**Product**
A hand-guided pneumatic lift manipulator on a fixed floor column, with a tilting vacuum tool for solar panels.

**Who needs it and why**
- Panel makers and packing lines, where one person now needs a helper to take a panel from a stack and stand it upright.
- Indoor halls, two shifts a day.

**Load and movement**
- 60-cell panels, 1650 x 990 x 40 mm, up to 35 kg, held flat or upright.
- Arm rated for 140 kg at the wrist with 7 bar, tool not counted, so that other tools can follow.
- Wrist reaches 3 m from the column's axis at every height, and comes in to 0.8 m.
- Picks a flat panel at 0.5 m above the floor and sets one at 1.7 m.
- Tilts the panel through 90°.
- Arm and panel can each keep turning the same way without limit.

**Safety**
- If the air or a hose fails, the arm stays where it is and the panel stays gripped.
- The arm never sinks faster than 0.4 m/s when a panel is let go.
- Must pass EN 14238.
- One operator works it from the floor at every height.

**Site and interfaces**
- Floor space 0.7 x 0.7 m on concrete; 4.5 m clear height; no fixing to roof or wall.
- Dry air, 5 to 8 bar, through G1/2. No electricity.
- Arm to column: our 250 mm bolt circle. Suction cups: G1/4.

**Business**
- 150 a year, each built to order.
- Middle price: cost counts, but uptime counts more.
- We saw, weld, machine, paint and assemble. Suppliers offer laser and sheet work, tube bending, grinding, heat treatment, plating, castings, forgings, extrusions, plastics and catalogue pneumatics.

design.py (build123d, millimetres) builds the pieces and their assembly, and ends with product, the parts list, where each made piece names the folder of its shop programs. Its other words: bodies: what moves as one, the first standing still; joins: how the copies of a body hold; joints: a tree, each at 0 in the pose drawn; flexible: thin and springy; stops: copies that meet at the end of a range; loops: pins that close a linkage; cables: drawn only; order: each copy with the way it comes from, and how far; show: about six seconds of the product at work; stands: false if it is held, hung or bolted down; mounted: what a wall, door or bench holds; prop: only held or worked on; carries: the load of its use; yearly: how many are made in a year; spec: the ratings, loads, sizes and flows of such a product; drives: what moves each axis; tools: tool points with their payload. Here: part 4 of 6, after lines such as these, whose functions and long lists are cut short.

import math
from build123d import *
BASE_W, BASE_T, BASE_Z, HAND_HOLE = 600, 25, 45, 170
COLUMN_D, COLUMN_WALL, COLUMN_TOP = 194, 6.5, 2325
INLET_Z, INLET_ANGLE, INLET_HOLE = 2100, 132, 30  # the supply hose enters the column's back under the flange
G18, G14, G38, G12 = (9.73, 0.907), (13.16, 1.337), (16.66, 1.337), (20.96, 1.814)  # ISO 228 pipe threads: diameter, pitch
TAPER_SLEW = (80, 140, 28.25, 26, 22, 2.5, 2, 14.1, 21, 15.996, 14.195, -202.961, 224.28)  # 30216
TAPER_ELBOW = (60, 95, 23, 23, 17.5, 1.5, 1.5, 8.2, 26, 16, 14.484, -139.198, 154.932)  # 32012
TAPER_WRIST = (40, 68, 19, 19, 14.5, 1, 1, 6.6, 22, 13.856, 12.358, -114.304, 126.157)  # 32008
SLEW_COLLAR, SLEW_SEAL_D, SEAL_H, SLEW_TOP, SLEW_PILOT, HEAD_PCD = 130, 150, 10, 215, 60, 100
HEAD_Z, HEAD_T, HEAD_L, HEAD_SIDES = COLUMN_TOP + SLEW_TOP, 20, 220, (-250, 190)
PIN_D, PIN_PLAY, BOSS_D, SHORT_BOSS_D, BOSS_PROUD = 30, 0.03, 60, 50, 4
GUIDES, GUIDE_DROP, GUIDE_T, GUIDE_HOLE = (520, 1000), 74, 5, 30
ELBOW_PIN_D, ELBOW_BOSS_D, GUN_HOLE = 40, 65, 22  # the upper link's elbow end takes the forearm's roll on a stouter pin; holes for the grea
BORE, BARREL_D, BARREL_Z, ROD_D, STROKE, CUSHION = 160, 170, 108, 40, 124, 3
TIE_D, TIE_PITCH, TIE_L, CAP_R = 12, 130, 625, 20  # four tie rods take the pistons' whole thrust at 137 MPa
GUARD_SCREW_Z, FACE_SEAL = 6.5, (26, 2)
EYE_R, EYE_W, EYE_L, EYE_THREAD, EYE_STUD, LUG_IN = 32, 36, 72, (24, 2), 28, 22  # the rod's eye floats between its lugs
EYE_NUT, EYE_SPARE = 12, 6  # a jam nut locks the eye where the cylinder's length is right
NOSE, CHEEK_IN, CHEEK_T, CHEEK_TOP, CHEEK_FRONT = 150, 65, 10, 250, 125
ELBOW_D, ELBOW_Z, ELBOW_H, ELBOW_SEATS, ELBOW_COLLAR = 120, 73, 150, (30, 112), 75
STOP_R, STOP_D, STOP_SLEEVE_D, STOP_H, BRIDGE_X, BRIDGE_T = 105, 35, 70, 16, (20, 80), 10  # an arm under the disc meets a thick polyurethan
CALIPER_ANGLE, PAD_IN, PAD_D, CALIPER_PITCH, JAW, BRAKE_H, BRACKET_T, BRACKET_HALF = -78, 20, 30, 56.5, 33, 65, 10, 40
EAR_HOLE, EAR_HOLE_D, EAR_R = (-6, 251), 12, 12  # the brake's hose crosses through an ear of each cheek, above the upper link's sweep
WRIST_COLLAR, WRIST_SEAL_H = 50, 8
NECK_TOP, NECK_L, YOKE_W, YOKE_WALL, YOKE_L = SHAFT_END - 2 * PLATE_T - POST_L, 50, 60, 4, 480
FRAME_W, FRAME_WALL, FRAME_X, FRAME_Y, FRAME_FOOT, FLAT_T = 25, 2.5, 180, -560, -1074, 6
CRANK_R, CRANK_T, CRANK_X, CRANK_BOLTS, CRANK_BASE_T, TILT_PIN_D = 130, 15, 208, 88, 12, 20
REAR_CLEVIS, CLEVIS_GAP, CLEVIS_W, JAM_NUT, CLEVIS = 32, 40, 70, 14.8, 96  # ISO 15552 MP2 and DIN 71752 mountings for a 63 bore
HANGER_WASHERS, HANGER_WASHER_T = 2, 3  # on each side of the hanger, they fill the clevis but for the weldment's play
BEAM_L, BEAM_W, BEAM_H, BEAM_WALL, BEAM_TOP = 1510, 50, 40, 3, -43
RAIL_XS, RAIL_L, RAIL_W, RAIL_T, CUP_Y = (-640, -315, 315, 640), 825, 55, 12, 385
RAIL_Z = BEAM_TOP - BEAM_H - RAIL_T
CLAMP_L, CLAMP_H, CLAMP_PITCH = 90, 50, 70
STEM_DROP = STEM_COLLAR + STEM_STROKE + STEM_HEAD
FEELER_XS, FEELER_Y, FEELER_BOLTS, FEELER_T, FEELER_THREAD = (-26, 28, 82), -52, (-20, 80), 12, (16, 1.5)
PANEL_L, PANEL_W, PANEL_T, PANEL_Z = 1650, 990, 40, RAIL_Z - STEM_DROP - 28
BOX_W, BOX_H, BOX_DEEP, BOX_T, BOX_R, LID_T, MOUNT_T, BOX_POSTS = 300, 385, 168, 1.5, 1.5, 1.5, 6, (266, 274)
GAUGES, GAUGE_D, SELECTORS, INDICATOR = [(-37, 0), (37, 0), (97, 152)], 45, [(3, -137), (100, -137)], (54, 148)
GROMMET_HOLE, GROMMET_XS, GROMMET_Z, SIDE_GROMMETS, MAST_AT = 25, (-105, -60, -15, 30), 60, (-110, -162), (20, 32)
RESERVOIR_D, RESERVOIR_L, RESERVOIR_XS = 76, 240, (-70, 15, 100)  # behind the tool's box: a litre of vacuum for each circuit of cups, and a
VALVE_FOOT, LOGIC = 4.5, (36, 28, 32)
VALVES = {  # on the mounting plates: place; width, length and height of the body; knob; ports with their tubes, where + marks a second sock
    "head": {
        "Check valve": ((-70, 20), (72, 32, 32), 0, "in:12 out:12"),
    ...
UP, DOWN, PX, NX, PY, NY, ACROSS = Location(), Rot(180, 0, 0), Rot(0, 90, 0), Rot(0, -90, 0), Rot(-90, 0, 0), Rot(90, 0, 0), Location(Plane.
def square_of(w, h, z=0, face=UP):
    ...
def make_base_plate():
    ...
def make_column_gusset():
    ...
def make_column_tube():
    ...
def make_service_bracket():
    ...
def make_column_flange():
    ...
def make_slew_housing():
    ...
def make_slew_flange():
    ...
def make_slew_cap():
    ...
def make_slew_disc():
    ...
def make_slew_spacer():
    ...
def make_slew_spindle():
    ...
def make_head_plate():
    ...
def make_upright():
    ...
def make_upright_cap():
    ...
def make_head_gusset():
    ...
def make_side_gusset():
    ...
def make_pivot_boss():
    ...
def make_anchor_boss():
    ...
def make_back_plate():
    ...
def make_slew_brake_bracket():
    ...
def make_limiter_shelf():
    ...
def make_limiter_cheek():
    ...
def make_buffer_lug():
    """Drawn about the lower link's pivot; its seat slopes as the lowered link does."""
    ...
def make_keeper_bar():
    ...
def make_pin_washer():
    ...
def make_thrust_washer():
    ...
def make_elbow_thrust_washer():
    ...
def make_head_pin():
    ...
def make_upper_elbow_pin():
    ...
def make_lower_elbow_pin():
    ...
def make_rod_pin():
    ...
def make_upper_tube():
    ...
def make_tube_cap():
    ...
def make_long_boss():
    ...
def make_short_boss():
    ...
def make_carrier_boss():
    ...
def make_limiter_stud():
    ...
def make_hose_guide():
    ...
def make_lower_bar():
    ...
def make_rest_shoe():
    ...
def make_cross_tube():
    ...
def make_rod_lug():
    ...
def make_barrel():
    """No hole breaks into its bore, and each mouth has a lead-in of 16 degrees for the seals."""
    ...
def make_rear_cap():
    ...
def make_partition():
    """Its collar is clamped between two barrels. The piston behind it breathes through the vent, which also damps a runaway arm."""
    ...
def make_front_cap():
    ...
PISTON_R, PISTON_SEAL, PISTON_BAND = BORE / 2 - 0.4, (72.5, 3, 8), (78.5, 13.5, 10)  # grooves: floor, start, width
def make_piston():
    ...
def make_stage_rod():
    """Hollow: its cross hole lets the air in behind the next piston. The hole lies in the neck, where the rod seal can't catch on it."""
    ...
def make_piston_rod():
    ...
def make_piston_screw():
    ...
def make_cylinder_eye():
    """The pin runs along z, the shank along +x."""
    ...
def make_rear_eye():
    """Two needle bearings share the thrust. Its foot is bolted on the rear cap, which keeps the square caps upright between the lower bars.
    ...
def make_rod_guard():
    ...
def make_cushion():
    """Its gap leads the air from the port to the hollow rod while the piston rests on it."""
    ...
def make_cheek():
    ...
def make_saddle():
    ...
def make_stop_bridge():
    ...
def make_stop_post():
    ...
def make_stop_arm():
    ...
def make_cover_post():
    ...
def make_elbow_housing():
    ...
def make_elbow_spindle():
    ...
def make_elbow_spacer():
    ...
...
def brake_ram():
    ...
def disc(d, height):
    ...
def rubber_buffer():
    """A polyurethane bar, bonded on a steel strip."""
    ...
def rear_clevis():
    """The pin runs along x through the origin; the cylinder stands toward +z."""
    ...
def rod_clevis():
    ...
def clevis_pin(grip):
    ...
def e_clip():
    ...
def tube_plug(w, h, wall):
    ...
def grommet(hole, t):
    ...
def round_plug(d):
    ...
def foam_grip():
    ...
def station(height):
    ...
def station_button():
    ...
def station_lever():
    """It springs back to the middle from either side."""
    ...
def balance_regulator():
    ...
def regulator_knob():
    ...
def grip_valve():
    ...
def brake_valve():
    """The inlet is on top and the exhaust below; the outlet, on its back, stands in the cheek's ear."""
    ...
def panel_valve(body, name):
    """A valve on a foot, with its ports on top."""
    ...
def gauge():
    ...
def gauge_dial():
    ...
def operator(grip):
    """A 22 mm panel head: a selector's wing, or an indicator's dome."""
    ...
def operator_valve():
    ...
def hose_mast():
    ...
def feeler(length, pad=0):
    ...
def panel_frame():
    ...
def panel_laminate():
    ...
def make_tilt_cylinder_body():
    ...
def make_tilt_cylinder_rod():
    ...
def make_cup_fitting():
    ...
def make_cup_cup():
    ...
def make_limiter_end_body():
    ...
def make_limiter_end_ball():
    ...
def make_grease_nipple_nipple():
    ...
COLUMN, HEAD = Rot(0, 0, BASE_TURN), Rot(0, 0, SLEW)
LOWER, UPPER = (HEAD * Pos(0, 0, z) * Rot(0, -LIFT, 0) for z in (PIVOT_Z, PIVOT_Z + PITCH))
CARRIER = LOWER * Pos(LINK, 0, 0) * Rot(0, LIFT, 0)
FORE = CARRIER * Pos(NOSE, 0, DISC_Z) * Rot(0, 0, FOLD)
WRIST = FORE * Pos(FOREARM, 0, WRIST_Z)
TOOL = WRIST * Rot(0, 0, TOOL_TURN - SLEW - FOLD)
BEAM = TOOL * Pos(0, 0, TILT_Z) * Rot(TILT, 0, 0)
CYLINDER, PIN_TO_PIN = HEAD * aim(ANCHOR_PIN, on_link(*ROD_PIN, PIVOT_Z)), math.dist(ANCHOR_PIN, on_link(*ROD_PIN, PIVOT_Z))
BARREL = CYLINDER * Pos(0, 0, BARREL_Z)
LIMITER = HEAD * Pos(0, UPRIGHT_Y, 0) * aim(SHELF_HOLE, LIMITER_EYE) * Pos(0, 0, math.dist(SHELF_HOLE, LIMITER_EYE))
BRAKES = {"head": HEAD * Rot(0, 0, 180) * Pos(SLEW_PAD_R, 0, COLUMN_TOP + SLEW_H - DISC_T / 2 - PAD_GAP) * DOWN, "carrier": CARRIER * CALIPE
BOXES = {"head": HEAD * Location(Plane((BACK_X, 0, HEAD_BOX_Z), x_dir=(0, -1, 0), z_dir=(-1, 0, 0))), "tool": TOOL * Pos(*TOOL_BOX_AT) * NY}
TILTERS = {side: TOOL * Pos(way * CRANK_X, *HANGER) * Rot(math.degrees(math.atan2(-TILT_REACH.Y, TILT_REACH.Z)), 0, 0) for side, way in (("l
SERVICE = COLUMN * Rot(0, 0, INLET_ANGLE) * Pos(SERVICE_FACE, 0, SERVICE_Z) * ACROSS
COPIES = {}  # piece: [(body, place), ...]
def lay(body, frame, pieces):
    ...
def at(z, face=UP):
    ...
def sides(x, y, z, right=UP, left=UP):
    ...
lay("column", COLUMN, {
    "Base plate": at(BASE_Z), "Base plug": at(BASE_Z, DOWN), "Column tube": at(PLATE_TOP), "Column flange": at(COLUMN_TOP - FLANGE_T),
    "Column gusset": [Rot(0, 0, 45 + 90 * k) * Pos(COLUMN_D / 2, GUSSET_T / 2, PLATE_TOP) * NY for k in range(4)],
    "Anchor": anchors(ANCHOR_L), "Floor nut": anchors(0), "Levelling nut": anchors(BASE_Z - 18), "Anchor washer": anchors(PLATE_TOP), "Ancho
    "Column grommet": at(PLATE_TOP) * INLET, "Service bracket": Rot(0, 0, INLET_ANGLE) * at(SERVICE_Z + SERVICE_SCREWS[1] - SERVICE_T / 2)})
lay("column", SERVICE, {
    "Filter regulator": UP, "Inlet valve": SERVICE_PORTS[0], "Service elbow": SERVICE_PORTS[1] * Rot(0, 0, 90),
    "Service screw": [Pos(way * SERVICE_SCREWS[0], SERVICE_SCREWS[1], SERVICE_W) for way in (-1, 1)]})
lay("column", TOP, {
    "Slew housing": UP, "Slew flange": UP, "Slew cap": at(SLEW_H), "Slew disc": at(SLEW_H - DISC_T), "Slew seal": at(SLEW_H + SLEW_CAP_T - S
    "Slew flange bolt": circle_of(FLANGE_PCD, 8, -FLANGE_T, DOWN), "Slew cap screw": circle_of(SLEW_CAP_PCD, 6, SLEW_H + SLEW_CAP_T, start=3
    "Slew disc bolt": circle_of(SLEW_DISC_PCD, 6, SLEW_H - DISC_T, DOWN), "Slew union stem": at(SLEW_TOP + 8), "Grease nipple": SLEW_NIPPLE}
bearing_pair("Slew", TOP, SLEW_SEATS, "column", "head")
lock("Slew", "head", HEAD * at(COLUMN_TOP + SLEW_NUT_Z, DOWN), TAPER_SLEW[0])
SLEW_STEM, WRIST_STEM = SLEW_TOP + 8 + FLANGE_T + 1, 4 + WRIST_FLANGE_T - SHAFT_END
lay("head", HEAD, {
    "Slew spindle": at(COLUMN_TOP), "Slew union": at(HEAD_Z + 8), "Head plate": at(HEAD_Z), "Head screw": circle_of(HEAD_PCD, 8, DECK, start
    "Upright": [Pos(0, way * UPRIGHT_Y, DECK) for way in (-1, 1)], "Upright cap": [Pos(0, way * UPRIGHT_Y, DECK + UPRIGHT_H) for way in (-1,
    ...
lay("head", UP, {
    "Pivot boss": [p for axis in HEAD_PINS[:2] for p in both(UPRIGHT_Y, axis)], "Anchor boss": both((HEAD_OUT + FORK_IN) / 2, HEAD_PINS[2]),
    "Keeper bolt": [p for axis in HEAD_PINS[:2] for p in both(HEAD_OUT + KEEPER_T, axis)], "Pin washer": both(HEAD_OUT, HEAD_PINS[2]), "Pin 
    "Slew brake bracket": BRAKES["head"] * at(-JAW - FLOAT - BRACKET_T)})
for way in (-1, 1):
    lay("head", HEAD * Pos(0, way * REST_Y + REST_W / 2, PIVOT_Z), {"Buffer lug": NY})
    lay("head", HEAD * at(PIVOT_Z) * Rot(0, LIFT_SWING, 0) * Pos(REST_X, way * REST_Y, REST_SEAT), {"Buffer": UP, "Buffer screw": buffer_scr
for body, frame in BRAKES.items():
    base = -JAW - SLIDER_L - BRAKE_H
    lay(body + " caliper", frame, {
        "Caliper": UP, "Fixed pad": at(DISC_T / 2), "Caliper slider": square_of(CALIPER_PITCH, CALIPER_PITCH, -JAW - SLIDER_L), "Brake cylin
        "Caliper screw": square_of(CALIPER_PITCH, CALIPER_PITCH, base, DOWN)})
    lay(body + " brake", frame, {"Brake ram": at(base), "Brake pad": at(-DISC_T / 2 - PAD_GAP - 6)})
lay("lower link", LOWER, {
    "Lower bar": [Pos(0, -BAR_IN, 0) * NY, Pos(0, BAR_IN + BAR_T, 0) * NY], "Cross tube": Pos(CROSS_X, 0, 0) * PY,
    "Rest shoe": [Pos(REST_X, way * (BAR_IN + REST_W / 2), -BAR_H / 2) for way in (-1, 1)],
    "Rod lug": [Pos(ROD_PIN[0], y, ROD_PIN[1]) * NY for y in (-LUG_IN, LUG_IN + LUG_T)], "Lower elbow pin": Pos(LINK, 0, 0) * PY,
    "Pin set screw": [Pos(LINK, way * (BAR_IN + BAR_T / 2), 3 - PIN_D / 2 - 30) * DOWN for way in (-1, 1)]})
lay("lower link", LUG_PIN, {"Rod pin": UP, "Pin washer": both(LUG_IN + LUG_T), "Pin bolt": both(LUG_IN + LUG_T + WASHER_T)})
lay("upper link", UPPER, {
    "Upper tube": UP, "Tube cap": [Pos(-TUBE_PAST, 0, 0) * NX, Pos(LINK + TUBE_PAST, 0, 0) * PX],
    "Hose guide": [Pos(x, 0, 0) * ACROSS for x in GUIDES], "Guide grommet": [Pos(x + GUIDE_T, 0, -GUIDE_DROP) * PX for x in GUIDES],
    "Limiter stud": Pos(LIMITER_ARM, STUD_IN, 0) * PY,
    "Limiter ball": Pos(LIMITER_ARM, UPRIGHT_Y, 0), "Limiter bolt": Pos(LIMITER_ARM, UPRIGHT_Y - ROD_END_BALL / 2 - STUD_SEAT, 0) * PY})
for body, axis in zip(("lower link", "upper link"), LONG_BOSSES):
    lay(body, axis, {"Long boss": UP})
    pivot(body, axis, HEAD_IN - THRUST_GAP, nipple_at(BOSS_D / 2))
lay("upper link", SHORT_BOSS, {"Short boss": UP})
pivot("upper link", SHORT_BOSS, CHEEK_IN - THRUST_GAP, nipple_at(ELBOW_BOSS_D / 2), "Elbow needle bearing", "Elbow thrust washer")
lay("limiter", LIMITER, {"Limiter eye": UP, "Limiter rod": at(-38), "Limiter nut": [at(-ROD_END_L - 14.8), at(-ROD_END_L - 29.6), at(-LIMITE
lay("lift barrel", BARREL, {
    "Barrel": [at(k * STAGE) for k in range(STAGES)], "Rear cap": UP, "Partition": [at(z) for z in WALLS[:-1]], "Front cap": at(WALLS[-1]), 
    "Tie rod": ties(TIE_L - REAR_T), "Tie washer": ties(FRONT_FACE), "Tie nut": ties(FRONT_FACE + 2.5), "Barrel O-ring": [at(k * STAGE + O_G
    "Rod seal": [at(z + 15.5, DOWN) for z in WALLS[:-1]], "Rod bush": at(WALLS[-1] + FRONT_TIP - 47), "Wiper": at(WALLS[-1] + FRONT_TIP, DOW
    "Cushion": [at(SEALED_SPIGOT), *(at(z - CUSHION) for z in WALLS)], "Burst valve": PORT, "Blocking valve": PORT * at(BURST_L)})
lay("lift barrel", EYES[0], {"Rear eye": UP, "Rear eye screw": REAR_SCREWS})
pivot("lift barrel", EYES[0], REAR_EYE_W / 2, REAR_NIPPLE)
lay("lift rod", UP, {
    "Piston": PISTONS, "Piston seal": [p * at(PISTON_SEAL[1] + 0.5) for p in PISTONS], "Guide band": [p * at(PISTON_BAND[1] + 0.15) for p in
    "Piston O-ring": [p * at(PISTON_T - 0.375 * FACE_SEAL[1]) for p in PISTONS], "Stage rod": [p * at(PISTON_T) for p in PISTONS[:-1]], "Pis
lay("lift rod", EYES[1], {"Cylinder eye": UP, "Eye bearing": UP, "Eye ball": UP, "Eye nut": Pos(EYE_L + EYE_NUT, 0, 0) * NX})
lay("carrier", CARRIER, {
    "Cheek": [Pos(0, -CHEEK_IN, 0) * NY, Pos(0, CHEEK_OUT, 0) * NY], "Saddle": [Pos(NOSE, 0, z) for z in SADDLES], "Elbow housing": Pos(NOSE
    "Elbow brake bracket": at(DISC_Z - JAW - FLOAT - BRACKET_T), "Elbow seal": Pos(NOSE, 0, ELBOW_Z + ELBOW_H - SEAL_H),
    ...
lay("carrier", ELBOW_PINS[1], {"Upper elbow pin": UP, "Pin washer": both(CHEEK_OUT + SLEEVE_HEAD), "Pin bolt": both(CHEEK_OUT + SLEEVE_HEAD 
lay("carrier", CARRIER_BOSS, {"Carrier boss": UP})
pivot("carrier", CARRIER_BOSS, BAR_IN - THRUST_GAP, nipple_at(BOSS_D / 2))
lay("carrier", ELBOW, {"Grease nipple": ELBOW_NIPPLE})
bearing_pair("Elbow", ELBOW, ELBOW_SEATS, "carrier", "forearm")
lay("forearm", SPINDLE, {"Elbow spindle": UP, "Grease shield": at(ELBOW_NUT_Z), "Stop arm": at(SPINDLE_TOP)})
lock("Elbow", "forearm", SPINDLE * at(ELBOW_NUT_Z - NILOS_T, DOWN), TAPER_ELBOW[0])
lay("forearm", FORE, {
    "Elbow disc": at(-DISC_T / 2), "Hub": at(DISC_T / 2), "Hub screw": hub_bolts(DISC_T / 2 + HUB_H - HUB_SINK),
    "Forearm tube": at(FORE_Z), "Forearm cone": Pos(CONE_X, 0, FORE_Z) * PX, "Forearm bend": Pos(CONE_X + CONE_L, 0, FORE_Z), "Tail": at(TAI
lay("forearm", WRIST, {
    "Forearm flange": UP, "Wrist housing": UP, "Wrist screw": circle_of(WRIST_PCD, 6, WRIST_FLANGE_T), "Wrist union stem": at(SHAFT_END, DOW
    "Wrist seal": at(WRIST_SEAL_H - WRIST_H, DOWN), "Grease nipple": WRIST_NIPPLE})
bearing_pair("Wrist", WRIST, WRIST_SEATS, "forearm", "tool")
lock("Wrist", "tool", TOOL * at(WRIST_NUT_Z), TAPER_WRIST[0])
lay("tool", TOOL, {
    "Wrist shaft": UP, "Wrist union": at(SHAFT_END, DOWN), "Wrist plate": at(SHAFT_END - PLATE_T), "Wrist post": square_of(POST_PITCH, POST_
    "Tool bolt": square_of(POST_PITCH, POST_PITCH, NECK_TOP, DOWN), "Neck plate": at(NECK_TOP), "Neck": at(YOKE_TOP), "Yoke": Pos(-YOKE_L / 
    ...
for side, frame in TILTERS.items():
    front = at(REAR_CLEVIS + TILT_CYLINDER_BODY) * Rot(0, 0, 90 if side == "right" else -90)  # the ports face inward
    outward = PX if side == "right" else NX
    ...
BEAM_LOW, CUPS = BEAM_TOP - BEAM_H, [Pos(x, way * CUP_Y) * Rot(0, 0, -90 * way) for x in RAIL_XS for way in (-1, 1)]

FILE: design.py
lay("beam", BEAM, {
    "Beam": Pos(-BEAM_L / 2, 0, BEAM_TOP - BEAM_H / 2) * ACROSS, "Beam plug": sides(BEAM_L / 2, 0, BEAM_TOP - BEAM_H / 2, ACROSS, Rot(0, 0, 180) * ACROSS),
    "Crank": sides(CRANK_X, 0, 0, *[ACROSS * at(-CRANK_T / 2)] * 2), "Crank base": sides(CRANK_X, 0, BEAM_TOP),
    "Tilt pin": sides(CRANK_X - CRANK_T / 2 - TILT_PIN_GRIP, 0, 0, NX, PX), "Tilt pin nut": sides(CRANK_X + CRANK_T / 2, 0, 0, PX, NX),
    "Beam bolt": [Pos(x, 0, CRANK_FOOT) for x in BEAM_BOLT_XS], "Beam spacer": [Pos(x, 0, BEAM_LOW + BEAM_WALL) for x in BEAM_BOLT_XS], "Beam nut": [Pos(x, 0, BEAM_LOW) * DOWN for x in BEAM_BOLT_XS],
    "Cup rail": [Pos(x, 0, RAIL_Z) for x in RAIL_XS], "Rail clamp": [Pos(x, 0, BEAM_LOW) for x in RAIL_XS],
    "Vacuum cross": sides(RAIL_XS[2], 0, BEAM_LOW + CLAMP_H, UP, Rot(0, 0, 180)), "Vacuum tee": sides(RAIL_XS[3], 0, BEAM_LOW + CLAMP_H, Rot(0, 0, 180)),
    "Pilot tee": [Pos(way * (RAIL_XS[2] - MANIFOLD_ARM), 0, BEAM_LOW + CLAMP_H + z) * Rot(90, 0, 0) * Rot(0, 0, 90 + 90 * way) for way, z in zip((-1, 1), GALLERY_ZS)],
    "Clamp screw": [Pos(x, way * CLAMP_PITCH / 2, BEAM_LOW + CLAMP_H) for x in RAIL_XS for way in (-1, 1)],
    "Stem sleeve": [p * at(RAIL_Z) for p in CUPS], "Cup stem": [p * at(RAIL_Z) for p in CUPS], "Stem nut": [p * at(BEAM_LOW) for p in CUPS], "Stem elbow": [p * at(RAIL_Z + STEM_TOP) for p in CUPS],
    "Cup fitting": [p * at(RAIL_Z - STEM_DROP) for p in CUPS], "Cup": [p * at(RAIL_Z - STEM_DROP) for p in CUPS],
    "Feeler plate": at(BEAM_TOP), "Vacuum switch": [Pos(x, FEELER_Y, BEAM_TOP) for x in FEELER_XS[:2]], "Panel feeler": Pos(FEELER_XS[2], FEELER_Y, BEAM_TOP),
    "Feeler nut": [Pos(x, FEELER_Y, BEAM_TOP + FEELER_T) for x in FEELER_XS], "Panel frame": at(PANEL_Z), "Panel cells": at(PANEL_Z)})

MOUNT_TOP, LID_TOP = BOX_T + MOUNT_T, BOX_DEEP + LID_T
MOUNTING_PLATES = {"head": "Head mounting plate", "tool": "Mounting plate"}
for body, frame in BOXES.items():
    lay(body, frame, {
        body.title() + " box": UP, body.title() + " lid": at(BOX_DEEP), MOUNTING_PLATES[body]: at(BOX_T), "Box post": square_of(*BOX_POSTS, MOUNT_TOP), "Lid screw": square_of(*BOX_POSTS, LID_TOP),
        "Grommet": [Pos(x, -BOX_H / 2, GROMMET_Z) * NY for x in GROMMET_XS], **{name: Pos(*valve[0], MOUNT_TOP) for name, valve in VALVES[body].items()},
        "Valve screw": [Pos(x, y, MOUNT_TOP + VALVE_FOOT) for x, y in valve_screws(VALVES[body].values())]})
MAST = BOXES["head"] * Pos(MAST_AT[0], BOX_H / 2, MAST_AT[1]) * PY
lay("head", MAST, {"Hose mast": UP, "Mast nut": at(-BOX_T, DOWN)})
lay("carrier", CARRIER, {"Air coupling": Pos(24, -560, -130) * Rot(14, 0, 0)})  # at the end of the blue line
on_lid = lambda points, z=LID_TOP, face=UP: [Pos(x, y, z) * face for x, y in points]
lay("tool", BOXES["tool"], {
    "Box bracket": at(-FLAT_T), "Grommet": TOOL_GROMMETS,
    "Vacuum reservoir": on_lid([(x, 0) for x in RESERVOIR_XS[:2]], -FLAT_T, DOWN), "Alarm tank": Pos(RESERVOIR_XS[2], 0, -FLAT_T) * DOWN, "Reservoir screw": on_lid(RESERVOIR_SCREWS, -FLAT_T - VALVE_FOOT, DOWN),
    "Gauge": on_lid(GAUGES[:2]), "Gauge dial": on_lid(GAUGES[:2]), "Vacuum gauge": on_lid(GAUGES[2:]), "Vacuum gauge dial": on_lid(GAUGES[2:]), "Gauge nut": on_lid(GAUGES, BOX_DEEP, DOWN),
    "Selector": on_lid(SELECTORS), "Grip indicator": on_lid([INDICATOR]), "Operator valve": on_lid([*SELECTORS, INDICATOR], BOX_DEEP)})


def placed(name, piece):
    return [place * piece for _, place in COPIES[name]]


if __name__ == "__main__":
    assembly = Compound(children=[
        *placed("Base plate", make_base_plate()),  # Base plate
        *placed("Column gusset", make_column_gusset()),  # Column gusset
        *placed("Column tube", make_column_tube()),  # Column tube
        *placed("Column flange", make_column_flange()),  # Column flange
        *placed("Service bracket", make_service_bracket()),  # Service bracket
        *placed("Back plate", make_back_plate()),  # Back plate
        *placed("Slew brake bracket", make_slew_brake_bracket()),  # Slew brake bracket
        *placed("Slew housing", make_slew_housing()),  # Slew housing
        *placed("Slew flange", make_slew_flange()),  # Slew flange
        *placed("Slew cap", make_slew_cap()),  # Slew cap
        *placed("Head plate", make_head_plate()),  # Head plate
        *placed("Upright", make_upright()),  # Upright
        *placed("Upright cap", make_upright_cap()),  # Upright cap
        *placed("Head gusset", make_head_gusset()),  # Head gusset
        *placed("Side gusset", make_side_gusset()),  # Side gusset
        *placed("Pivot boss", make_pivot_boss()),  # Pivot boss
        *placed("Anchor boss", make_anchor_boss()),  # Anchor boss
        *placed("Limiter shelf", make_limiter_shelf()),  # Limiter shelf
        *placed("Limiter cheek", make_limiter_cheek()),  # Limiter cheek
        *placed("Buffer lug", make_buffer_lug()),  # Buffer lug
        *placed("Upper tube", make_upper_tube()),  # Upper tube
        *placed("Tube cap", make_tube_cap()),  # Tube cap
        *placed("Long boss", make_long_boss()),  # Long boss
        *placed("Short boss", make_short_boss()),  # Short boss
        *placed("Carrier boss", make_carrier_boss()),  # Carrier boss
        *placed("Limiter stud", make_limiter_stud()),  # Limiter stud
        *placed("Hose guide", make_hose_guide()),  # Hose guide
        *placed("Lower bar", make_lower_bar()),  # Lower bar
        *placed("Rest shoe", make_rest_shoe()),  # Rest shoe
        *placed("Cross tube", make_cross_tube()),  # Cross tube
        *placed("Rod lug", make_rod_lug()),  # Rod lug
        *placed("Cheek", make_cheek()),  # Cheek
        *placed("Saddle", make_saddle()),  # Saddle
        *placed("Stop bridge", make_stop_bridge()),  # Stop bridge
        *placed("Stop post", make_stop_post()),  # Stop post
        *placed("Elbow housing", make_elbow_housing()),  # Elbow housing
        *placed("Cover post", make_cover_post()),  # Cover post
        *placed("Elbow brake bracket", make_elbow_brake_bracket()),  # Elbow brake bracket

        *placed("Hub", make_hub()),  # Hub
        *placed("Forearm tube", make_forearm_tube()),  # Forearm tube
        *placed("Forearm cone", make_forearm_cone()),  # Forearm cone
        *placed("Forearm bend", make_forearm_bend()),  # Forearm bend
        *placed("Forearm flange", make_forearm_flange()),  # Forearm flange
        *placed("Tail", make_tail()),  # Tail
        *placed("Neck plate", make_neck_plate()),  # Neck plate
        *placed("Neck", make_neck()),  # Neck
        *placed("Yoke", make_yoke()),  # Yoke
        *placed("Leg", make_leg()),  # Leg
        *placed("Leg foot", make_leg_foot()),  # Leg foot
        *placed("Hanger", make_hanger()),  # Hanger
        *placed("Frame rail", make_frame_rail()),  # Frame rail
        *placed("Left post", make_left_post()),  # Left post
        *placed("Right post", make_right_post()),  # Right post
        *placed("Frame arm", make_frame_arm()),  # Frame arm
        *placed("Frame brace", make_frame_brace()),  # Frame brace
        *placed("Handle foot", make_handle_foot()),  # Handle foot
        *placed("Crossbar", make_crossbar()),  # Crossbar
        *placed("Regulator tab", make_regulator_tab()),  # Regulator tab
        *placed("Box bracket", make_box_bracket()),  # Box bracket
        *placed("Crank", make_crank()),  # Crank
        *placed("Crank base", make_crank_base()),  # Crank base
        *placed("Slew disc", make_slew_disc()),  # Slew disc
        *placed("Elbow disc", make_elbow_disc()),  # Elbow disc
        *placed("Stop arm", make_stop_arm()),  # Stop arm
        *placed("Elbow cover", make_elbow_cover()),  # Elbow cover
        *placed("Cover floor", make_cover_floor()),  # Cover floor
        *placed("Slew spindle", make_slew_spindle()),  # Slew spindle
        *placed("Elbow spindle", make_elbow_spindle()),  # Elbow spindle
        *placed("Slew spacer", make_slew_spacer()),  # Slew spacer
        *placed("Elbow spacer", make_elbow_spacer()),  # Elbow spacer
        *placed("Wrist spacer", make_wrist_spacer()),  # Wrist spacer
        *placed("Head pin", make_head_pin()),  # Head pin
        *placed("Upper elbow pin", make_upper_elbow_pin()),  # Upper elbow pin
        *placed("Lower elbow pin", make_lower_elbow_pin()),  # Lower elbow pin
        *placed("Rod pin", make_rod_pin()),  # Rod pin
        *placed("Keeper bar", make_keeper_bar()),  # Keeper bar
        *placed("Pin washer", make_pin_washer()),  # Pin washer
        *placed("Wrist plate", make_wrist_plate()),  # Wrist plate
        *placed("Beam spacer", make_beam_spacer()),  # Beam spacer
        *placed("Wrist post", make_wrist_post()),  # Wrist post
        *placed("Caliper slider", make_caliper_slider()),  # Caliper slider
        *placed("Drift sleeve", make_drift_sleeve()),  # Drift sleeve
        *placed("Tilt pin", make_tilt_pin()),  # Tilt pin
        *placed("Piston screw", make_piston_screw()),  # Piston screw
        *placed("Wrist shaft", make_wrist_shaft()),  # Wrist shaft
        *placed("Mounting plate", make_mounting_plate()),  # Mounting plate
        *placed("Head mounting plate", make_head_mounting_plate()),  # Head mounting plate
        *placed("Box post", make_box_post()),  # Box post
        *placed("Cylinder eye", make_cylinder_eye()),  # Cylinder eye
        *placed("Rear eye", make_rear_eye()),  # Rear eye
        *placed("Stage rod", make_stage_rod()),  # Stage rod
        *placed("Piston rod", make_piston_rod()),  # Piston rod
        *placed("Barrel", make_barrel()),  # Barrel
        *placed("Rear cap", make_rear_cap()),  # Rear cap
        *placed("Front cap", make_front_cap()),  # Front cap
        *placed("Wrist housing", make_wrist_housing()),  # Wrist housing
        *placed("Feeler plate", make_feeler_plate()),  # Feeler plate
        *placed("Cup rail", make_cup_rail()),  # Cup rail
        *placed("Partition", make_partition()),  # Partition
        *placed("Piston", make_piston()),  # Piston
        *placed("Handle", make_handle()),  # Handle
        *placed("Caliper", make_caliper()),  # Caliper
        *placed("Beam", make_beam()),  # Beam
        *placed("Rail clamp", make_rail_clamp()),  # Rail clamp
        *placed("Thrust washer", make_thrust_washer()),  # Thrust washer
        *placed("Elbow thrust washer", make_elbow_thrust_washer()),  # Elbow thrust washer
        *placed("Rod guard", make_rod_guard()),  # Rod guard
        *placed("Cushion", make_cushion()),  # Cushion
        *placed("Tool box", make_tool_box()),  # Tool box
        *placed("Head box", make_head_box()),  # Head box
        *placed("Tool lid", make_tool_lid()),  # Tool lid
        *placed("Head lid", make_head_lid()),  # Head lid
        *placed("Anchor", studding(20, 110)),  # Anchor
        *placed("Limiter rod", studding(16, 430)),  # Limiter rod
        *placed("Tie rod", studding(TIE_D, TIE_L)),  # Tie rod
        *placed("Slew flange bolt", hex_bolt(16, 40)),  # Slew flange bolt
        *placed("Limiter bolt", shoulder_screw()),  # Limiter bolt
        *placed("Slew cap screw", countersunk_screw(8, 25)),  # Slew cap screw
        *placed("Slew disc bolt", hex_bolt(8, 20)),  # Slew disc bolt
        *placed("Head screw", cap_screw(14, 40)),  # Head screw
        *placed("Keeper bolt", hex_bolt(10, 30)),  # Keeper bolt
        *placed("Keeper screw", cap_screw(8, 12)),  # Keeper screw
        *placed("Pin bolt", hex_bolt(10, 20)),  # Pin bolt
        *placed("Caliper screw", cap_screw(6, 100)),  # Caliper screw
        *placed("Pin set screw", set_screw(6, 30)),  # Pin set screw
        *placed("Sleeve set screw", set_screw(5, 20)),  # Sleeve set screw
        *placed("Guard screw", button_screw(5, 10)),  # Guard screw
        *placed("Cheek screw", button_screw(8, 10)),  # Cheek screw
        *placed("Upright screw", button_screw(8, 40)),  # Upright screw
        *placed("Service screw", cap_screw(6, 80)),  # Service screw
        *placed("Rear eye screw", cap_screw(10, 30)),  # Rear eye screw
        *placed("Cover screw", button_screw(6, 10)),  # Cover screw
        *placed("Brake valve screw", cap_screw(5, 35)),  # Brake valve screw
        *placed("Station screw", cap_screw(5, 35)),  # Station screw
        *placed("Grip valve screw", cap_screw(5, 35)),  # Grip valve screw
        *placed("Hub screw", cap_screw(12, 160)),  # Hub screw
        *placed("Wrist screw", cap_screw(8, 30)),  # Wrist screw
        *placed("Tool bolt", hex_bolt(10, 120)),  # Tool bolt
        *placed("Handle top screw", button_screw(8, 40)),  # Handle top screw
        *placed("Handle foot screw", button_screw(8, 20)),  # Handle foot screw
        *placed("Regulator screw", cap_screw(5, 12)),  # Regulator screw
        *placed("Beam bolt", hex_bolt(8, 65)),  # Beam bolt
        *placed("Clamp screw", cap_screw(8, 60)),  # Clamp screw
        *placed("Clevis screw", cap_screw(8, 25)),  # Clevis screw
        *placed("Lid screw", button_screw(6, 12)),  # Lid screw
        *placed("Valve screw", cap_screw(5, 10)),  # Valve screw
        *placed("Reservoir screw", cap_screw(6, 10)),  # Reservoir screw
        *placed("Buffer screw", cap_screw(6, 16)),  # Buffer screw
        *placed("Floor nut", nut(20)),  # Floor nut
        *placed("Levelling nut", nut(20)),  # Levelling nut
        *placed("Anchor nut", nut(20)),  # Anchor nut
        *placed("Limiter nut", nut(16)),  # Limiter nut
        *placed("Tie nut", nut(TIE_D)),  # Tie nut
        *placed("Eye nut", nut(EYE_THREAD[0], EYE_NUT, 36)),  # Eye nut
        *placed("Beam nut", lock_nut(8, 9.2)),  # Beam nut
        *placed("Clevis nut", nut(16)),  # Clevis nut
        *placed("Feeler nut", nut(16, 8)),  # Feeler nut
        *placed("Mast nut", nut(16, 8)),  # Mast nut
        *placed("Stem nut", nut(14)),  # Stem nut
        *placed("Tilt pin nut", lock_nut(16, 19.6)),  # Tilt pin nut
        *placed("Anchor washer", ring(21, 37, 3)),  # Anchor washer
        *placed("Hanger washer", ring(17, 30, HANGER_WASHER_T)),  # Hanger washer
        *placed("Tie washer", ring(13, 24, 2.5)),  # Tie washer
        *placed("Piston O-ring", o_ring(*FACE_SEAL)),  # Piston O-ring
        *placed("Pin clip", e_clip()),  # Pin clip
        *placed("Barrel O-ring", o_ring(153, 4)),  # Barrel O-ring
        *placed("Slew bearing cup", taper_cup(TAPER_SLEW)),  # Slew bearing cup
        *placed("Slew bearing cone", taper_cone(TAPER_SLEW)),  # Slew bearing cone
        *placed("Slew nut", shaft_nut(TAPER_SLEW[0])),  # Slew nut
        *placed("Slew tab washer", tab_washer(TAPER_SLEW[0])),  # Slew tab washer
        *placed("Elbow bearing cup", taper_cup(TAPER_ELBOW)),  # Elbow bearing cup
        *placed("Elbow bearing cone", taper_cone(TAPER_ELBOW)),  # Elbow bearing cone
        *placed("Elbow nut", shaft_nut(TAPER_ELBOW[0])),  # Elbow nut
        *placed("Elbow tab washer", tab_washer(TAPER_ELBOW[0])),  # Elbow tab washer
        *placed("Wrist bearing cup", taper_cup(TAPER_WRIST)),  # Wrist bearing cup
        *placed("Wrist bearing cone", taper_cone(TAPER_WRIST)),  # Wrist bearing cone
        *placed("Wrist nut", shaft_nut(TAPER_WRIST[0])),  # Wrist nut
        *placed("Wrist tab washer", tab_washer(TAPER_WRIST[0])),  # Wrist tab washer
        *placed("Needle bearing", needle_bearing(PIN_D)),  # Needle bearing
        *placed("Elbow needle bearing", needle_bearing(ELBOW_PIN_D)),  # Elbow needle bearing
        *placed("Eye bearing", eye_bearing()),  # Eye bearing
        *placed("Eye ball", eye_ball()),  # Eye ball
        *placed("Grease nipple", make_grease_nipple_nipple()),  # Grease nipple
        *placed("Slew seal", lip_seal(SLEW_COLLAR, SLEW_SEAL_D, SEAL_H)),  # Slew seal
        *placed("Elbow seal", lip_seal(ELBOW_COLLAR, TAPER_ELBOW[1], SEAL_H)),  # Elbow seal
        *placed("Wrist seal", lip_seal(WRIST_COLLAR, TAPER_WRIST[1], WRIST_SEAL_H)),  # Wrist seal
        *placed("Grease shield", nilos_ring()),  # Grease shield
        *placed("Piston seal", lip_seal(2 * PISTON_SEAL[0], BORE, 7)),  # Piston seal
        *placed("Rod seal", lip_seal(ROD_D, ROD_D + 10, 7)),  # Rod seal
        *placed("Wiper", lip_seal(ROD_D, ROD_D + 10, 7)),  # Wiper
        *placed("Guide band", ring(2 * PISTON_BAND[0], BORE - 0.06, 9.7)),  # Guide band
        *placed("Rod bush", ring(ROD_D, ROD_D + 4, 40)),  # Rod bush
        *placed("Tilt bush", flanged_bush()),  # Tilt bush
        *placed("Slew union", union_body(1)),  # Slew union
        *placed("Slew union stem", union_stem(SLEW_STEM, 1)),  # Slew union stem
        *placed("Wrist union", union_body(4)),  # Wrist union
        *placed("Wrist union stem", union_stem(WRIST_STEM, 4)),  # Wrist union stem
        *placed("Service elbow", push_in_elbow(G12, 12, 12)),  # Service elbow
        *placed("Burst valve", burst_valve()),  # Burst valve
        *placed("Tilt port elbow", holding_valve(8)),  # Tilt port elbow
        *placed("Pilot tee", pilot_tee()),  # Pilot tee
        *placed("Stem elbow", push_in_elbow(G18, 6, 8)),  # Stem elbow
        *placed("Vacuum cross", vacuum_manifold(2)),  # Vacuum cross
        *placed("Vacuum tee", vacuum_manifold(1)),  # Vacuum tee
        *placed("Inlet valve", inlet_valve()),  # Inlet valve
        *placed("Air coupling", air_coupling()),  # Air coupling
        *placed("Air tank", air_tank()),  # Air tank
        *placed("Brake cylinder", brake_cylinder()),  # Brake cylinder
        *placed("Brake ram", brake_ram()),  # Brake ram
        *placed("Brake pad", disc(PAD_D, 6)),  # Brake pad
        *placed("Fixed pad", disc(PAD_D, 5)),  # Fixed pad
        *placed("Stop sleeve", ring(STOP_D - 1, STOP_SLEEVE_D, STOP_H)),  # Stop sleeve
        *placed("Buffer", rubber_buffer()),  # Buffer
        *placed("Limiter eye", make_limiter_end_body()),  # Limiter eye
        *placed("Limiter ball", make_limiter_end_ball()),  # Limiter ball
        *placed("Tilt cylinder", make_tilt_cylinder_body()),  # Tilt cylinder
        *placed("Tilt rod", make_tilt_cylinder_rod()),  # Tilt rod
        *placed("Rear clevis", rear_clevis()),  # Rear clevis
        *placed("Rod clevis", rod_clevis()),  # Rod clevis
        *placed("Hanger pin", clevis_pin(CLEVIS_W)),  # Hanger pin
        *placed("Crank pin", clevis_pin(32)),  # Crank pin
        *placed("Yoke plug", tube_plug(YOKE_W, YOKE_W, YOKE_WALL)),  # Yoke plug
        *placed("Frame plug", tube_plug(FRAME_W, FRAME_W, FRAME_WALL)),  # Frame plug
        *placed("Beam plug", tube_plug(BEAM_W, BEAM_H, BEAM_WALL)),  # Beam plug
        *placed("Base plug", round_plug(HAND_HOLE)),  # Base plug
        *placed("Guide grommet", grommet(GUIDE_HOLE, GUIDE_T)),  # Guide grommet
        *placed("Column grommet", grommet(INLET_HOLE, COLUMN_WALL + 1.6)),  # Column grommet
        *placed("Ear grommet", grommet(EAR_HOLE_D, CHEEK_T)),  # Ear grommet
        *placed("Safety valve", safety_valve()),  # Safety valve
        *placed("Grommet", grommet(GROMMET_HOLE, BOX_T)),  # Grommet
        *placed("Grip", foam_grip()),  # Grip
        *placed("Single station", station(84)),  # Single station
        *placed("Single station button", station_button()),  # Single station button
        *placed("Tilt station", station(84)),  # Tilt station
        *placed("Tilt station lever", station_lever()),  # Tilt station lever
        *placed("Double station", station(135)),  # Double station
        *placed("Double station button", station_button()),  # Double station button
        *placed("Balance regulator", balance_regulator()),  # Balance regulator
        *placed("Balance knob", regulator_knob()),  # Balance knob
        *placed("Grip valve", grip_valve()),  # Grip valve
        *placed("Brake valve", brake_valve()),  # Brake valve
        *placed("Filter regulator", filter_regulator()),  # Filter regulator
        *placed("Check valve", panel_valve("head", "Check valve")),  # Check valve
        *placed("Supply monitor", panel_valve("tool", "Supply monitor")),  # Supply monitor
        *placed("Pilot monitor", panel_valve("head", "Pilot monitor")),  # Pilot monitor
        *placed("Head manifold", panel_valve("head", "Head manifold")),  # Head manifold
        *placed("Tool manifold", panel_valve("tool", "Tool manifold")),  # Tool manifold
        *placed("Lift booster", panel_valve("head", "Lift booster")),  # Lift booster
        *placed("Blocking valve", holding_valve(12, tapped=True)),  # Blocking valve
        *placed("Brake pilot valve", panel_valve("head", "Brake pilot valve")),  # Brake pilot valve
        *placed("No-load regulator", panel_valve("tool", "No-load regulator")),  # No-load regulator
        *placed("Selector valve", panel_valve("tool", "Selector valve")),  # Selector valve
        *placed("Load limiter", panel_valve("tool", "Load limiter")),  # Load limiter
        *placed("Release valve", panel_valve("tool", "Release valve")),  # Release valve
        *placed("Ejector", panel_valve("tool", "Ejector")),  # Ejector
        *placed("Left vacuum valve", panel_valve("tool", "Left vacuum valve")),  # Left vacuum valve
        *placed("Right vacuum valve", panel_valve("tool", "Right vacuum valve")),  # Right vacuum valve
        *placed("Vacuum alarm", panel_valve("tool", "Vacuum alarm")),  # Vacuum alarm
        *placed("Vacuum reservoir", vacuum_reservoir()),  # Vacuum reservoir
        *placed("Lowering throttle", panel_valve("head", "Lowering throttle")),  # Lowering throttle
        *placed("Load sensor", panel_valve("head", "Load sensor")),  # Load sensor
        *placed("Run valve", panel_valve("tool", "Run valve")),  # Run valve
        *placed("Start valve", panel_valve("tool", "Start valve")),  # Start valve
        *placed("Hold valve", panel_valve("tool", "Hold valve")),  # Hold valve
        *placed("Vacuum guard", panel_valve("tool", "Vacuum guard")),  # Vacuum guard
        *placed("Load memory", panel_valve("tool", "Load memory")),  # Load memory
        *placed("Two-hand valve", panel_valve("tool", "Two-hand valve")),  # Two-hand valve
        *placed("Set-down valve", panel_valve("tool", "Set-down valve")),  # Set-down valve
        *placed("Grip pulse valve", panel_valve("tool", "Grip pulse valve")),  # Grip pulse valve
        *placed("Alarm check valve", panel_valve("tool", "Alarm check valve")),  # Alarm check valve
        *placed("Alarm tank", vacuum_reservoir()),  # Alarm tank
        *placed("Tilt valve", panel_valve("tool", "Tilt valve")),  # Tilt valve
        *placed("Gauge", gauge()),  # Gauge
        *placed("Gauge dial", gauge_dial()),  # Gauge dial
        *placed("Vacuum gauge", gauge()),  # Vacuum gauge
        *placed("Vacuum gauge dial", gauge_dial()),  # Vacuum gauge dial
        *placed("Gauge nut", ring(GAUGE_D, 53, 6)),  # Gauge nut
        *placed("Selector", operator(True)),  # Selector
        *placed("Grip indicator", operator(False)),  # Grip indicator
        *placed("Operator valve", operator_valve()),  # Operator valve
        *placed("Hose mast", hose_mast()),  # Hose mast
        *placed("Vacuum switch", feeler(34)),  # Vacuum switch
        *placed("Panel feeler", feeler(BEAM_TOP - PANEL_Z, 55)),  # Panel feeler
        *placed("Stem sleeve", stem_sleeve()),  # Stem sleeve
        *placed("Cup stem", cup_stem()),  # Cup stem
        *placed("Cup fitting", make_cup_fitting()),  # Cup fitting
        *placed("Cup", make_cup_cup()),  # Cup
        *placed("Panel frame", panel_frame()),  # Panel frame
        *placed("Panel cells", panel_laminate()),  # Panel cells
    ])


# ================================================================ product
def point(p):
    return list(p) if isinstance(p, tuple) else [0, 0, p]


def male(d, pitch, start, end):
    return {"male": True, "d": d, "pitch": pitch, "from": point(start), "to": point(end)}


def female(d, pitch, start, end):
    return {**male(d, pitch, start, end), "male": False}


def corners(w, h):
    return [(sx * w / 2, sy * h / 2) for sx in (-1, 1) for sy in (-1, 1)]


def spot(frame, x=0, y=0, z=0):
    return [round(v, 4) for v in (frame * Pos(x, y, z)).position]


def heading(frame, x, y, z):
    return [round(v, 6) for v in ((frame * Pos(x, y, z)).position - frame.position).normalized()]


def each(name, body=None):
    return [f"{name}-{k + 1}" for k, (b, _) in enumerate(COPIES[name]) if body in (None, b)]


def place_of(copy):
    name, _, number = copy.rpartition("-")
    return COPIES[name][int(number) - 1][1]


def named(what):
    """A copy, all copies of a piece, or a list of either."""
    return [c for w in what for c in named(w)] if isinstance(what, list) else each(what) if what in COPIES else [what]


def joined(how, *pairs):
    """Joins copies pair by pair; the shorter list is spread over the longer."""
    lists = [(named(a), named(b)) for a, b in pairs]
    return [[a[k * len(a) // n], b[k * len(b) // n], how] for a, b in lists for n in [max(len(a), len(b))] for k in range(n)]


def crossed(how, a, b):
    return [[x, y, how] for x in named(a) for y in named(b)]


def start(what):
    return [{"put": named(what)}]


def put(what, frame, way, travel):
    return [{"put": named(what), "from": heading(frame, *way), "travel": travel}]


def fit(what, travel, way=(0, 0, 1), **more):
    """Each copy comes along its own axis; those that come the same way share a step."""
    steps = {}
    for copy in named(what):
        steps.setdefault(tuple(round(v, 5) + 0.0 for v in heading(place_of(copy), *way)), []).append(copy)
    return [{"put": copies, "from": list(direction), "travel": travel, **more} for direction, copies in steps.items()]


def lifted(what, travel, frame, aside=lambda p: (p.X, p.Y, 0)):
    """Each copy leaves along its own axis, then sideways, the way that aside gives for its place in the frame."""
    steps = []
    for copy in named(what):
        out = heading(frame, *aside((frame.inverse() * place_of(copy)).position))
        steps.append({"put": [copy], "path": [[travel * v for v in heading(place_of(copy), *Z)], [300 * v for v in out]]})
    return steps


def group(name, *steps):
    return [{"group": name, "steps": [s for some in steps for s in some]}]


def hinge(name, on, moves, frame, axis, **more):
    return {"name": name, "type": "hinge", "on": on, "moves": moves, "at": spot(frame), "axis": heading(frame, *axis), **more}


def slide(name, on, moves, frame, low, high, **more):
    return {"name": name, "type": "slide", "on": on, "moves": moves, "at": spot(frame), "axis": heading(frame, 0, 0, 1), "range": [low, high], **more}


def loop(a, b, frame, axis=(0, 0, 1), **more):
    return {"between": [a, b], "at": spot(frame), "axis": heading(frame, *axis), **more}


X, Y, Z, BACK, RIGHT, BELOW = (1, 0, 0), (0, 1, 0), (0, 0, 1), (-1, 0, 0), (0, -1, 0), (0, 0, -1)
NEEDLES = {body: each("Needle bearing", body) for body in ("lower link", "upper link", "lift barrel", "carrier")}
THRUST = {body: each("Thrust washer", body) for body in NEEDLES}
NIPPLES = {body: each("Grease nipple", body) for body in ("column", *NEEDLES, "forearm")}

# Screws in tapped holes and the lift cylinder's rod threads are set with thread locker, which is not listed as a join
JOINS = [  # all welds are MAG fillets, but the cover's, which is TIG, and the forearm's at its hub, which is bevelled and welded through
    *joined("weld", ("Column tube", "Base plate"), ("Column tube", "Column flange"), ("Column gusset", "Column tube"), ("Column gusset", "Base plate"), ("Service bracket", "Column tube"), ("Slew flange", "Slew housing"),
            ("Upright", "Head plate"), ("Upright cap", "Upright"), ("Buffer lug", "Upright"), ("Head gusset", "Upright"), ("Head gusset", "Head plate"), ("Side gusset", "Upright-2"), ("Side gusset", "Head plate"),
            (["Pivot boss-1", "Pivot boss-3", "Anchor boss-1"], "Upright-2"), (["Pivot boss-2", "Pivot boss-4", "Anchor boss-2"], "Upright-1"), ("Back plate", "Upright"), ("Back plate", "Head plate"),
            ("Slew brake bracket", "Head plate"), ("Limiter shelf", "Upright-2"), ("Limiter cheek", "Upright-2"), ("Limiter cheek", "Limiter shelf"),
            ("Lower bar", "Long boss-1"), ("Rest shoe", "Lower bar"), ("Lower bar", "Cross tube"), ("Rod lug", "Cross tube"), (["Long boss-2", "Short boss", "Tube cap", "Hose guide", "Limiter stud"], "Upper tube"),
            ("Cheek", "Carrier boss"), ("Saddle", "Elbow housing"), ("Stop bridge", "Cheek"), ("Stop post", "Stop bridge"), ("Cover post", "Elbow housing"), ("Elbow brake bracket", "Cheek-1"), ("Cover floor", "Elbow cover"),
            (["Forearm tube", "Tail"], "Hub"), (["Forearm tube", "Forearm bend"], "Forearm cone"), ("Forearm flange", "Forearm bend"),
            ("Neck plate", "Neck"), (["Neck", "Leg", "Hanger", "Frame rail"], "Yoke"), ("Leg foot", "Leg"), ("Frame brace", "Frame rail"), ("Frame brace", "Frame arm"),
            *((name, ["Left post", "Right post"]) for name in ("Frame rail", "Frame arm", "Handle foot", "Crossbar")), ("Regulator tab", "Right post"), ("Box bracket", "Frame rail-1"), ("Crank", "Crank base")),
    *crossed("weld", "Saddle", "Cheek"),
    *joined("press", ("Slew bearing cup", "Slew housing"), ("Slew seal", "Slew cap"), (["Elbow bearing cup", "Elbow seal"], "Elbow housing"), (["Wrist bearing cup", "Wrist seal"], "Wrist housing"),
            (NEEDLES["lower link"] + NEEDLES["upper link"], "Long boss"), ("Elbow needle bearing", "Short boss"), (NEEDLES["carrier"], "Carrier boss"), (NEEDLES["lift barrel"], "Rear eye"),
            ("Eye bearing", "Cylinder eye"), ("Pilot tee", named(["Tilt port elbow", "Vacuum cross"])),
            (["Rod bush", "Wiper"], "Front cap"), ("Tilt bush", "Leg foot"), ("Stop sleeve", "Stop post"), ("Piston seal", "Piston"),
            ("Balance knob", "Balance regulator"), ("Yoke plug", "Yoke"), ("Beam plug", "Beam"), ("Base plug", "Base plate"), ("Frame plug", ["Left post", "Right post"])),
    *joined("glue", ("Cushion", ["Rear cap", "Partition", "Front cap"]), ("Fixed pad", "Caliper"), ("Brake pad", "Brake ram")),
]


def brake_steps(k, body):
    return [*group(body + " jaws", start(f"Caliper-{k}"), fit(f"Fixed pad-{k}", 70, BACK)), *put(f"@{body} jaws", BRAKES[body], X, 100), *fit(each("Caliper slider", body + " caliper"), 20, BELOW),
            *group(body + " brake ram", start([f"Brake cylinder-{k}", f"Brake ram-{k}"]), fit(f"Brake pad-{k}", 20)), *put(f"@{body} brake ram", BRAKES[body], BELOW, 50),
            *fit(each("Caliper screw", body + " caliper"), 100)]


def box_steps(body):
    frame = BOXES[body]
    return [*group(body + " box", start(body.title() + " box"), fit(each("Grommet", body), 20), *([fit("Hose mast", 30), fit("Mast nut", 20)] if body == "head" else [])),
            *put(f"@{body} box", frame, Z, 100),
            *group(body + " valves", start(MOUNTING_PLATES[body]), fit(list(VALVES[body]), 30), fit(each("Valve screw", body), 20)),
            *put(f"@{body} valves", frame, Z, 200), *fit(each("Box post", body), 200)]


def tilter_steps(k, side):
    barrel, piston, frame = side + " tilt barrel", side + " tilt rod", TILTERS[side]
    washers = each("Hanger washer", barrel)
    return [*group(side + " tilter", start([f"Tilt cylinder-{k}", f"Tilt rod-{k}"]), fit(f"Rear clevis-{k}", 20, BELOW), fit(each("Clevis screw", barrel), 40), fit(each("Tilt port elbow", barrel), 20),
                   fit(each("Pilot tee", barrel), 20, X), fit(f"Clevis nut-{k}", 50), fit(f"Rod clevis-{k}", 30)),
            *put(f"@{side} tilter", TOOL, RIGHT, 120), *(step for n in range(HANGER_WASHERS) for step in put(washers[2 * n:2 * n + 2], TOOL, RIGHT, 50)),
            *fit([f"Hanger pin-{k}", f"Crank pin-{k}"], CLEVIS_W + 10), *fit(each("Pin clip", barrel) + each("Pin clip", piston), 25, BACK)]


def piston_steps(k):
    return group(f"piston {k}", start(f"Piston-{k}"), fit(f"Piston seal-{k}", 20, BELOW), fit(f"Guide band-{k}", 20), fit(f"Piston O-ring-{k}", 10))

def stage_steps(k, rod):
    """Partition, piston, rod and barrel all go on from the front, so that every lip seal is entered by its heel. Each rod is drawn up against a spanner on the one before, ahead of its barrel."""
    return [*group(f"partition {k - 1}", start(f"Partition-{k - 1}"), fit(f"Barrel O-ring-{k}", 15), fit(f"Rod seal-{k - 1}", 20, BELOW), fit(f"Cushion-{k}", 15, BELOW)),
            *put(f"@partition {k - 1}", BARREL, Z, 130), *piston_steps(k), *put(f"@piston {k}", BARREL, Z, 60), *fit(rod, 40), *fit(f"Barrel-{k}", 500)]


def pivot_steps(body):
    return [*fit(NEEDLES[body], 45), *fit(THRUST[body], 10), *fit(NIPPLES[body], 15)]


ORDER = [
    *group("column", start("Base plate"), fit("Column tube", 50), fit("Column gusset", 50, X), fit("Column flange", 50), fit("Service bracket", 40, X)),
    *group("plugged column", start("@column"), fit("Base plug", 25), fit("Column grommet", 20)),
    *start("Anchor"), *fit("Floor nut", 130), *fit("Levelling nut", 100), *put("@plugged column", UP, Z, 100), *fit("Anchor washer", 50), *fit("Anchor nut", 50),
    *group("service unit", start("Filter regulator"), fit(["Inlet valve", "Service elbow"], 20)), *put("@service unit", SERVICE, Z, 30), *fit("Service screw", 90),
    *group("slew unit", group("slew housing", start("Slew housing"), fit("Slew flange", 40, BELOW)), start("@slew housing"),
           fit(["Slew bearing cup-2", "Slew bearing cone-2"], 60),
           group("slew cap", start("Slew cap"), fit("Slew seal", 20), fit("Slew disc", 20, BELOW), fit("Slew disc bolt", 30)), put("@slew cap", UP, Z, 40), fit("Slew cap screw", 40),
           fit("Slew spindle", 220), fit("Slew spacer", 160, BELOW), fit(["Slew bearing cup-1", "Slew bearing cone-1"], 80), fit("Slew tab washer", 50), fit("Slew nut", 50), fit(NIPPLES["column"], 15)),
    *put("@slew unit", UP, Z, 50), *lifted("Slew flange bolt", 50, UP),
    *group("head", start("Head plate"),
           *(group(f"upright {k}", start(f"Upright-{k}"), fit([f"Pivot boss-{3 - k}", f"Pivot boss-{5 - k}", f"Anchor boss-{3 - k}"], 140), fit(f"Upright cap-{k}", 20), put(f"Buffer lug-{k}", HEAD, X, 100)) + put(f"@upright {k}", UP, Z, 50) for k in (1, 2)),
           fit(["Head gusset", "Side gusset"], 30, X), put("Limiter shelf", HEAD, X, 30), put("Limiter cheek", HEAD, Y, 30), put("Back plate", HEAD, BACK, 40), put("Slew brake bracket", HEAD, BACK, 30)),
    *put("@head", UP, Z, 50), *lifted("Head screw", 60, HEAD, lambda p: (HEAD_L - p.X, -1.5 * p.Y, 0)), *put(["Slew union", "Slew union stem"], UP, Z, 260), *brake_steps(1, "head"), *fit("Buffer", 25), *fit("Buffer screw", 25), *fit("Upright screw", 50),
    *group("lift cylinder", piston_steps(1), start("@piston 1"), fit("Stage rod-1", 30), fit("Piston screw", 60), fit("Barrel-1", 300),
           group("rear cap", start("Rear cap"), fit("Barrel O-ring-1", 15), fit("Cushion-1", 15), fit("Burst valve", 15), fit("Blocking valve", 15),
                 group("rear eye", start("Rear eye"), pivot_steps("lift barrel")), put("@rear eye", BARREL, BELOW, 130), fit("Rear eye screw", 120)),
           put("@rear cap", BARREL, BELOW, 60), stage_steps(2, "Stage rod-2"), stage_steps(3, "Piston rod"),
           group("front cap", start("Front cap"), fit("Rod bush", 60), fit("Wiper", 20, BELOW), fit("Cushion-4", 15, BELOW), fit("Rod guard", 30), fit("Guard screw", 15)), put("@front cap", BARREL, Z, 420),
           fit("Tie rod", 620), fit("Tie washer", 30), fit("Tie nut", 30), fit("Eye nut", 50), group("rod eye", start("Cylinder eye"), fit(["Eye bearing", "Eye ball"], 40)), put("@rod eye", BARREL, Z, 40)),
    *put("@lift cylinder", CYLINDER, Z, 250), *fit("Head pin-3", 330), *fit(each("Pin washer", "head"), 20), *fit(each("Pin bolt", "head"), 30),
    *group("lower link", group("lower weldment", start("Cross tube"), fit("Rod lug-1", 90), fit("Rod lug-2", 90, BELOW), fit("Lower bar-1", 30), fit("Lower bar-2", 30, BELOW), fit("Long boss-1", 230), fit("Rest shoe", 20, BELOW)),
           start("@lower weldment"), pivot_steps("lower link")),
    *put("@lower link", LOWER, Z, 400), *fit("Head pin-1", 330), *fit("Rod pin", 90),
    *fit(each("Pin washer", "lower link"), 20), *fit(each("Pin bolt", "lower link"), 30),
    *group("limiter", start("Limiter rod"), fit("Limiter nut-2", 80), fit("Limiter nut-1", 80), put(["Limiter eye", "Limiter ball"], LIMITER, Z, 60)), *put("@limiter", LIMITER, Z, 320),
    *group("upper link", group("upper weldment", start("Upper tube"), fit(["Long boss-2", "Short boss"], 230), fit("Limiter stud", 120), fit("Tube cap", 20), put("Hose guide", UPPER, BELOW, 30)),
           start("@upper weldment"), pivot_steps("upper link"), fit("Elbow needle bearing", 45), fit("Elbow thrust washer", 10), fit("Guide grommet", 15)),
    *put("@upper link", UPPER, Z, 200), *fit("Head pin-2", 330), *put("Keeper bar-1", HEAD, RIGHT, 20), *put("Keeper bar-2", HEAD, Y, 20), *fit(["Keeper bolt", "Keeper screw"], 40),
    *fit("Limiter bolt", 60), *(step for copy in each("Limiter nut")[2:] for step in lifted(copy, int(copy[-1]) * 15 - 102, HEAD, lambda p: X)),
    *group("carrier", group("carrier weldment", start("Elbow housing"), fit("Saddle-1", 30, BELOW), fit("Saddle-2", 30), fit("Cover post", 20), fit("Cheek-1", 30), fit("Cheek-2", 30, BELOW), fit("Stop bridge", 20), fit("Stop post", 20),
                            fit("Carrier boss", 190), put("Elbow brake bracket", CARRIER, RIGHT, 30)),
           start("@carrier weldment"), pivot_steps("carrier"), fit(["Elbow bearing cup-2", "Elbow bearing cone-2"], 60), fit("Elbow seal", 20), fit("Elbow spindle", 200), fit("Elbow spacer", 130, BELOW),
           fit(["Elbow bearing cup-1", "Elbow bearing cone-1"], 50), fit("Grease shield", 30, BELOW), fit("Elbow tab washer", 30), fit("Elbow nut", 30), fit("Stop sleeve", 30), fit("Cheek screw", 20)),
    *put("@carrier", CARRIER, X, 150), *fit("Lower elbow pin", 220), *fit("Pin set screw", 40),
    *fit("Upper elbow pin", 180), *fit("Drift sleeve", 20), *fit(each("Pin washer", "carrier"), 20), *fit(each("Pin bolt", "carrier"), 30), *fit("Sleeve set screw", 30),
    *fit(["Brake valve", "Ear grommet"], 20), *fit("Brake valve screw", 45),
    *group("forearm", start("Hub"), put("Forearm tube", FORE, X, 60), put("Forearm cone", FORE, X, 30), put("Forearm bend", FORE, X, 30), fit("Forearm flange", 30, BELOW), fit("Tail", 30, BACK)),
    *fit("Stop arm", 40), *fit("Elbow disc", 30), *put("@forearm", UP, Z, 50), *fit("Hub screw", 170), *brake_steps(2, "carrier"),
    *group("cover", start("Elbow cover"), fit("Cover floor", 20, BELOW)), *put("@cover", CARRIER, X, 200), *fit("Cover screw", 20),
    *group("wrist", start("Wrist housing"), fit(["Wrist bearing cup-1", "Wrist bearing cone-1"], 40), fit("Wrist seal", 20), fit("Wrist shaft", 150, BELOW), fit("Wrist spacer", 120), fit(["Wrist bearing cup-2", "Wrist bearing cone-2"], 60),
           fit("Wrist tab washer", 40), fit("Wrist nut", 40), fit(NIPPLES["forearm"], 15)),
    *put("@wrist", UP, BELOW, 40), *lifted("Wrist screw", 40, WRIST), *fit("Wrist plate", 20, BELOW), *put(["Wrist union", "Wrist union stem"], UP, BELOW, 190),
    *group("tool frame",
           group("frame weldment", start("Yoke"), fit("Neck", 20), fit("Neck plate", 20), fit("Leg", 20, BELOW), put("Leg foot", TOOL, BELOW, 20), put("Hanger", TOOL, RIGHT, 20), put("Frame rail", TOOL, RIGHT, 20),
                 put(["Left post", "Right post"], TOOL, RIGHT, 20), fit("Frame arm", 20), put("Frame brace", TOOL, Z, 30), put("Handle foot", TOOL, BELOW, 20), put("Crossbar", TOOL, Y, 20),
                 put("Regulator tab", TOOL, BACK, 20), put("Box bracket", TOOL, Z, 40)),
           start("@frame weldment"), fit("Tilt bush", 20), fit(["Yoke plug", "Frame plug"], 20),
           *(group(f"handle {k}", start(f"Handle-{k}"), [{"put": [f"Grip-{k}"], "along": f"Handle-{k}"}]) + put(f"@handle {k}", TOOL, RIGHT, 40) for k in (1, 2)),
           fit("Handle top screw", 50), fit("Handle foot screw", 30), put(["Single station", "Single station button", "Tilt station", "Tilt station lever", "Double station", "Double station button"], TOOL, RIGHT, 30), fit("Station screw", 45),
           put(["Balance regulator", "Balance knob"], TOOL, RIGHT, 30), fit("Regulator screw", 20), fit("Grip valve", 20), fit("Grip valve screw", 45),
           fit("Wrist post", 20)),
    *put("@tool frame", UP, BELOW, 100), *fit("Tool bolt", 130),
    *group("cup beam", start("Beam"), fit("Beam plug", 20), fit("Beam spacer", 50), *(group(f"crank {k}", start(f"Crank base-{k}"), put(f"Crank-{k}", BEAM, Z, 20)) + put(f"@crank {k}", BEAM, Z, 20) for k in (1, 2)),
           fit("Feeler plate", 20), fit("Beam bolt", 70), fit("Beam nut", 20), fit("Cup rail", 20, BELOW), fit("Rail clamp", 60), fit("Clamp screw", 70), fit(["Vacuum cross", "Vacuum tee"], 20), fit(each("Pilot tee", "beam"), 20, X),
           put(["Stem sleeve", "Cup stem"], BEAM, BELOW, 60), fit("Stem nut", 45), fit("Stem elbow", 20), put(["Cup fitting", "Cup"], BEAM, BELOW, 20), fit(["Vacuum switch", "Panel feeler"], 110, BELOW), fit("Feeler nut", 100)),
    *put("@cup beam", BEAM, BELOW, 200), *lifted("Tilt pin", 75, BEAM, lambda p: Y), *fit("Tilt pin nut", 30), *tilter_steps(1, "left"), *tilter_steps(2, "right"),
    *fit("Air tank", 20), *fit("Safety valve", 15), *box_steps("head"), *fit("Head lid", 30), *fit(each("Lid screw", "head"), 20), *box_steps("tool"), *fit(["Vacuum reservoir", "Alarm tank"], 20), *fit("Reservoir screw", 20),
    *group("tool lid", start("Tool lid"), put(["Gauge", "Gauge dial", "Vacuum gauge", "Vacuum gauge dial", "Selector", "Grip indicator"], BOXES["tool"], Z, 50), fit("Gauge nut", 50), fit("Operator valve", 30, BELOW)),
    *put("@tool lid", BOXES["tool"], Z, 70), *fit(each("Lid screw", "tool"), 20), *fit("Air coupling", 20), *put(["Panel frame", "Panel cells"], BEAM, BELOW, 50),
]
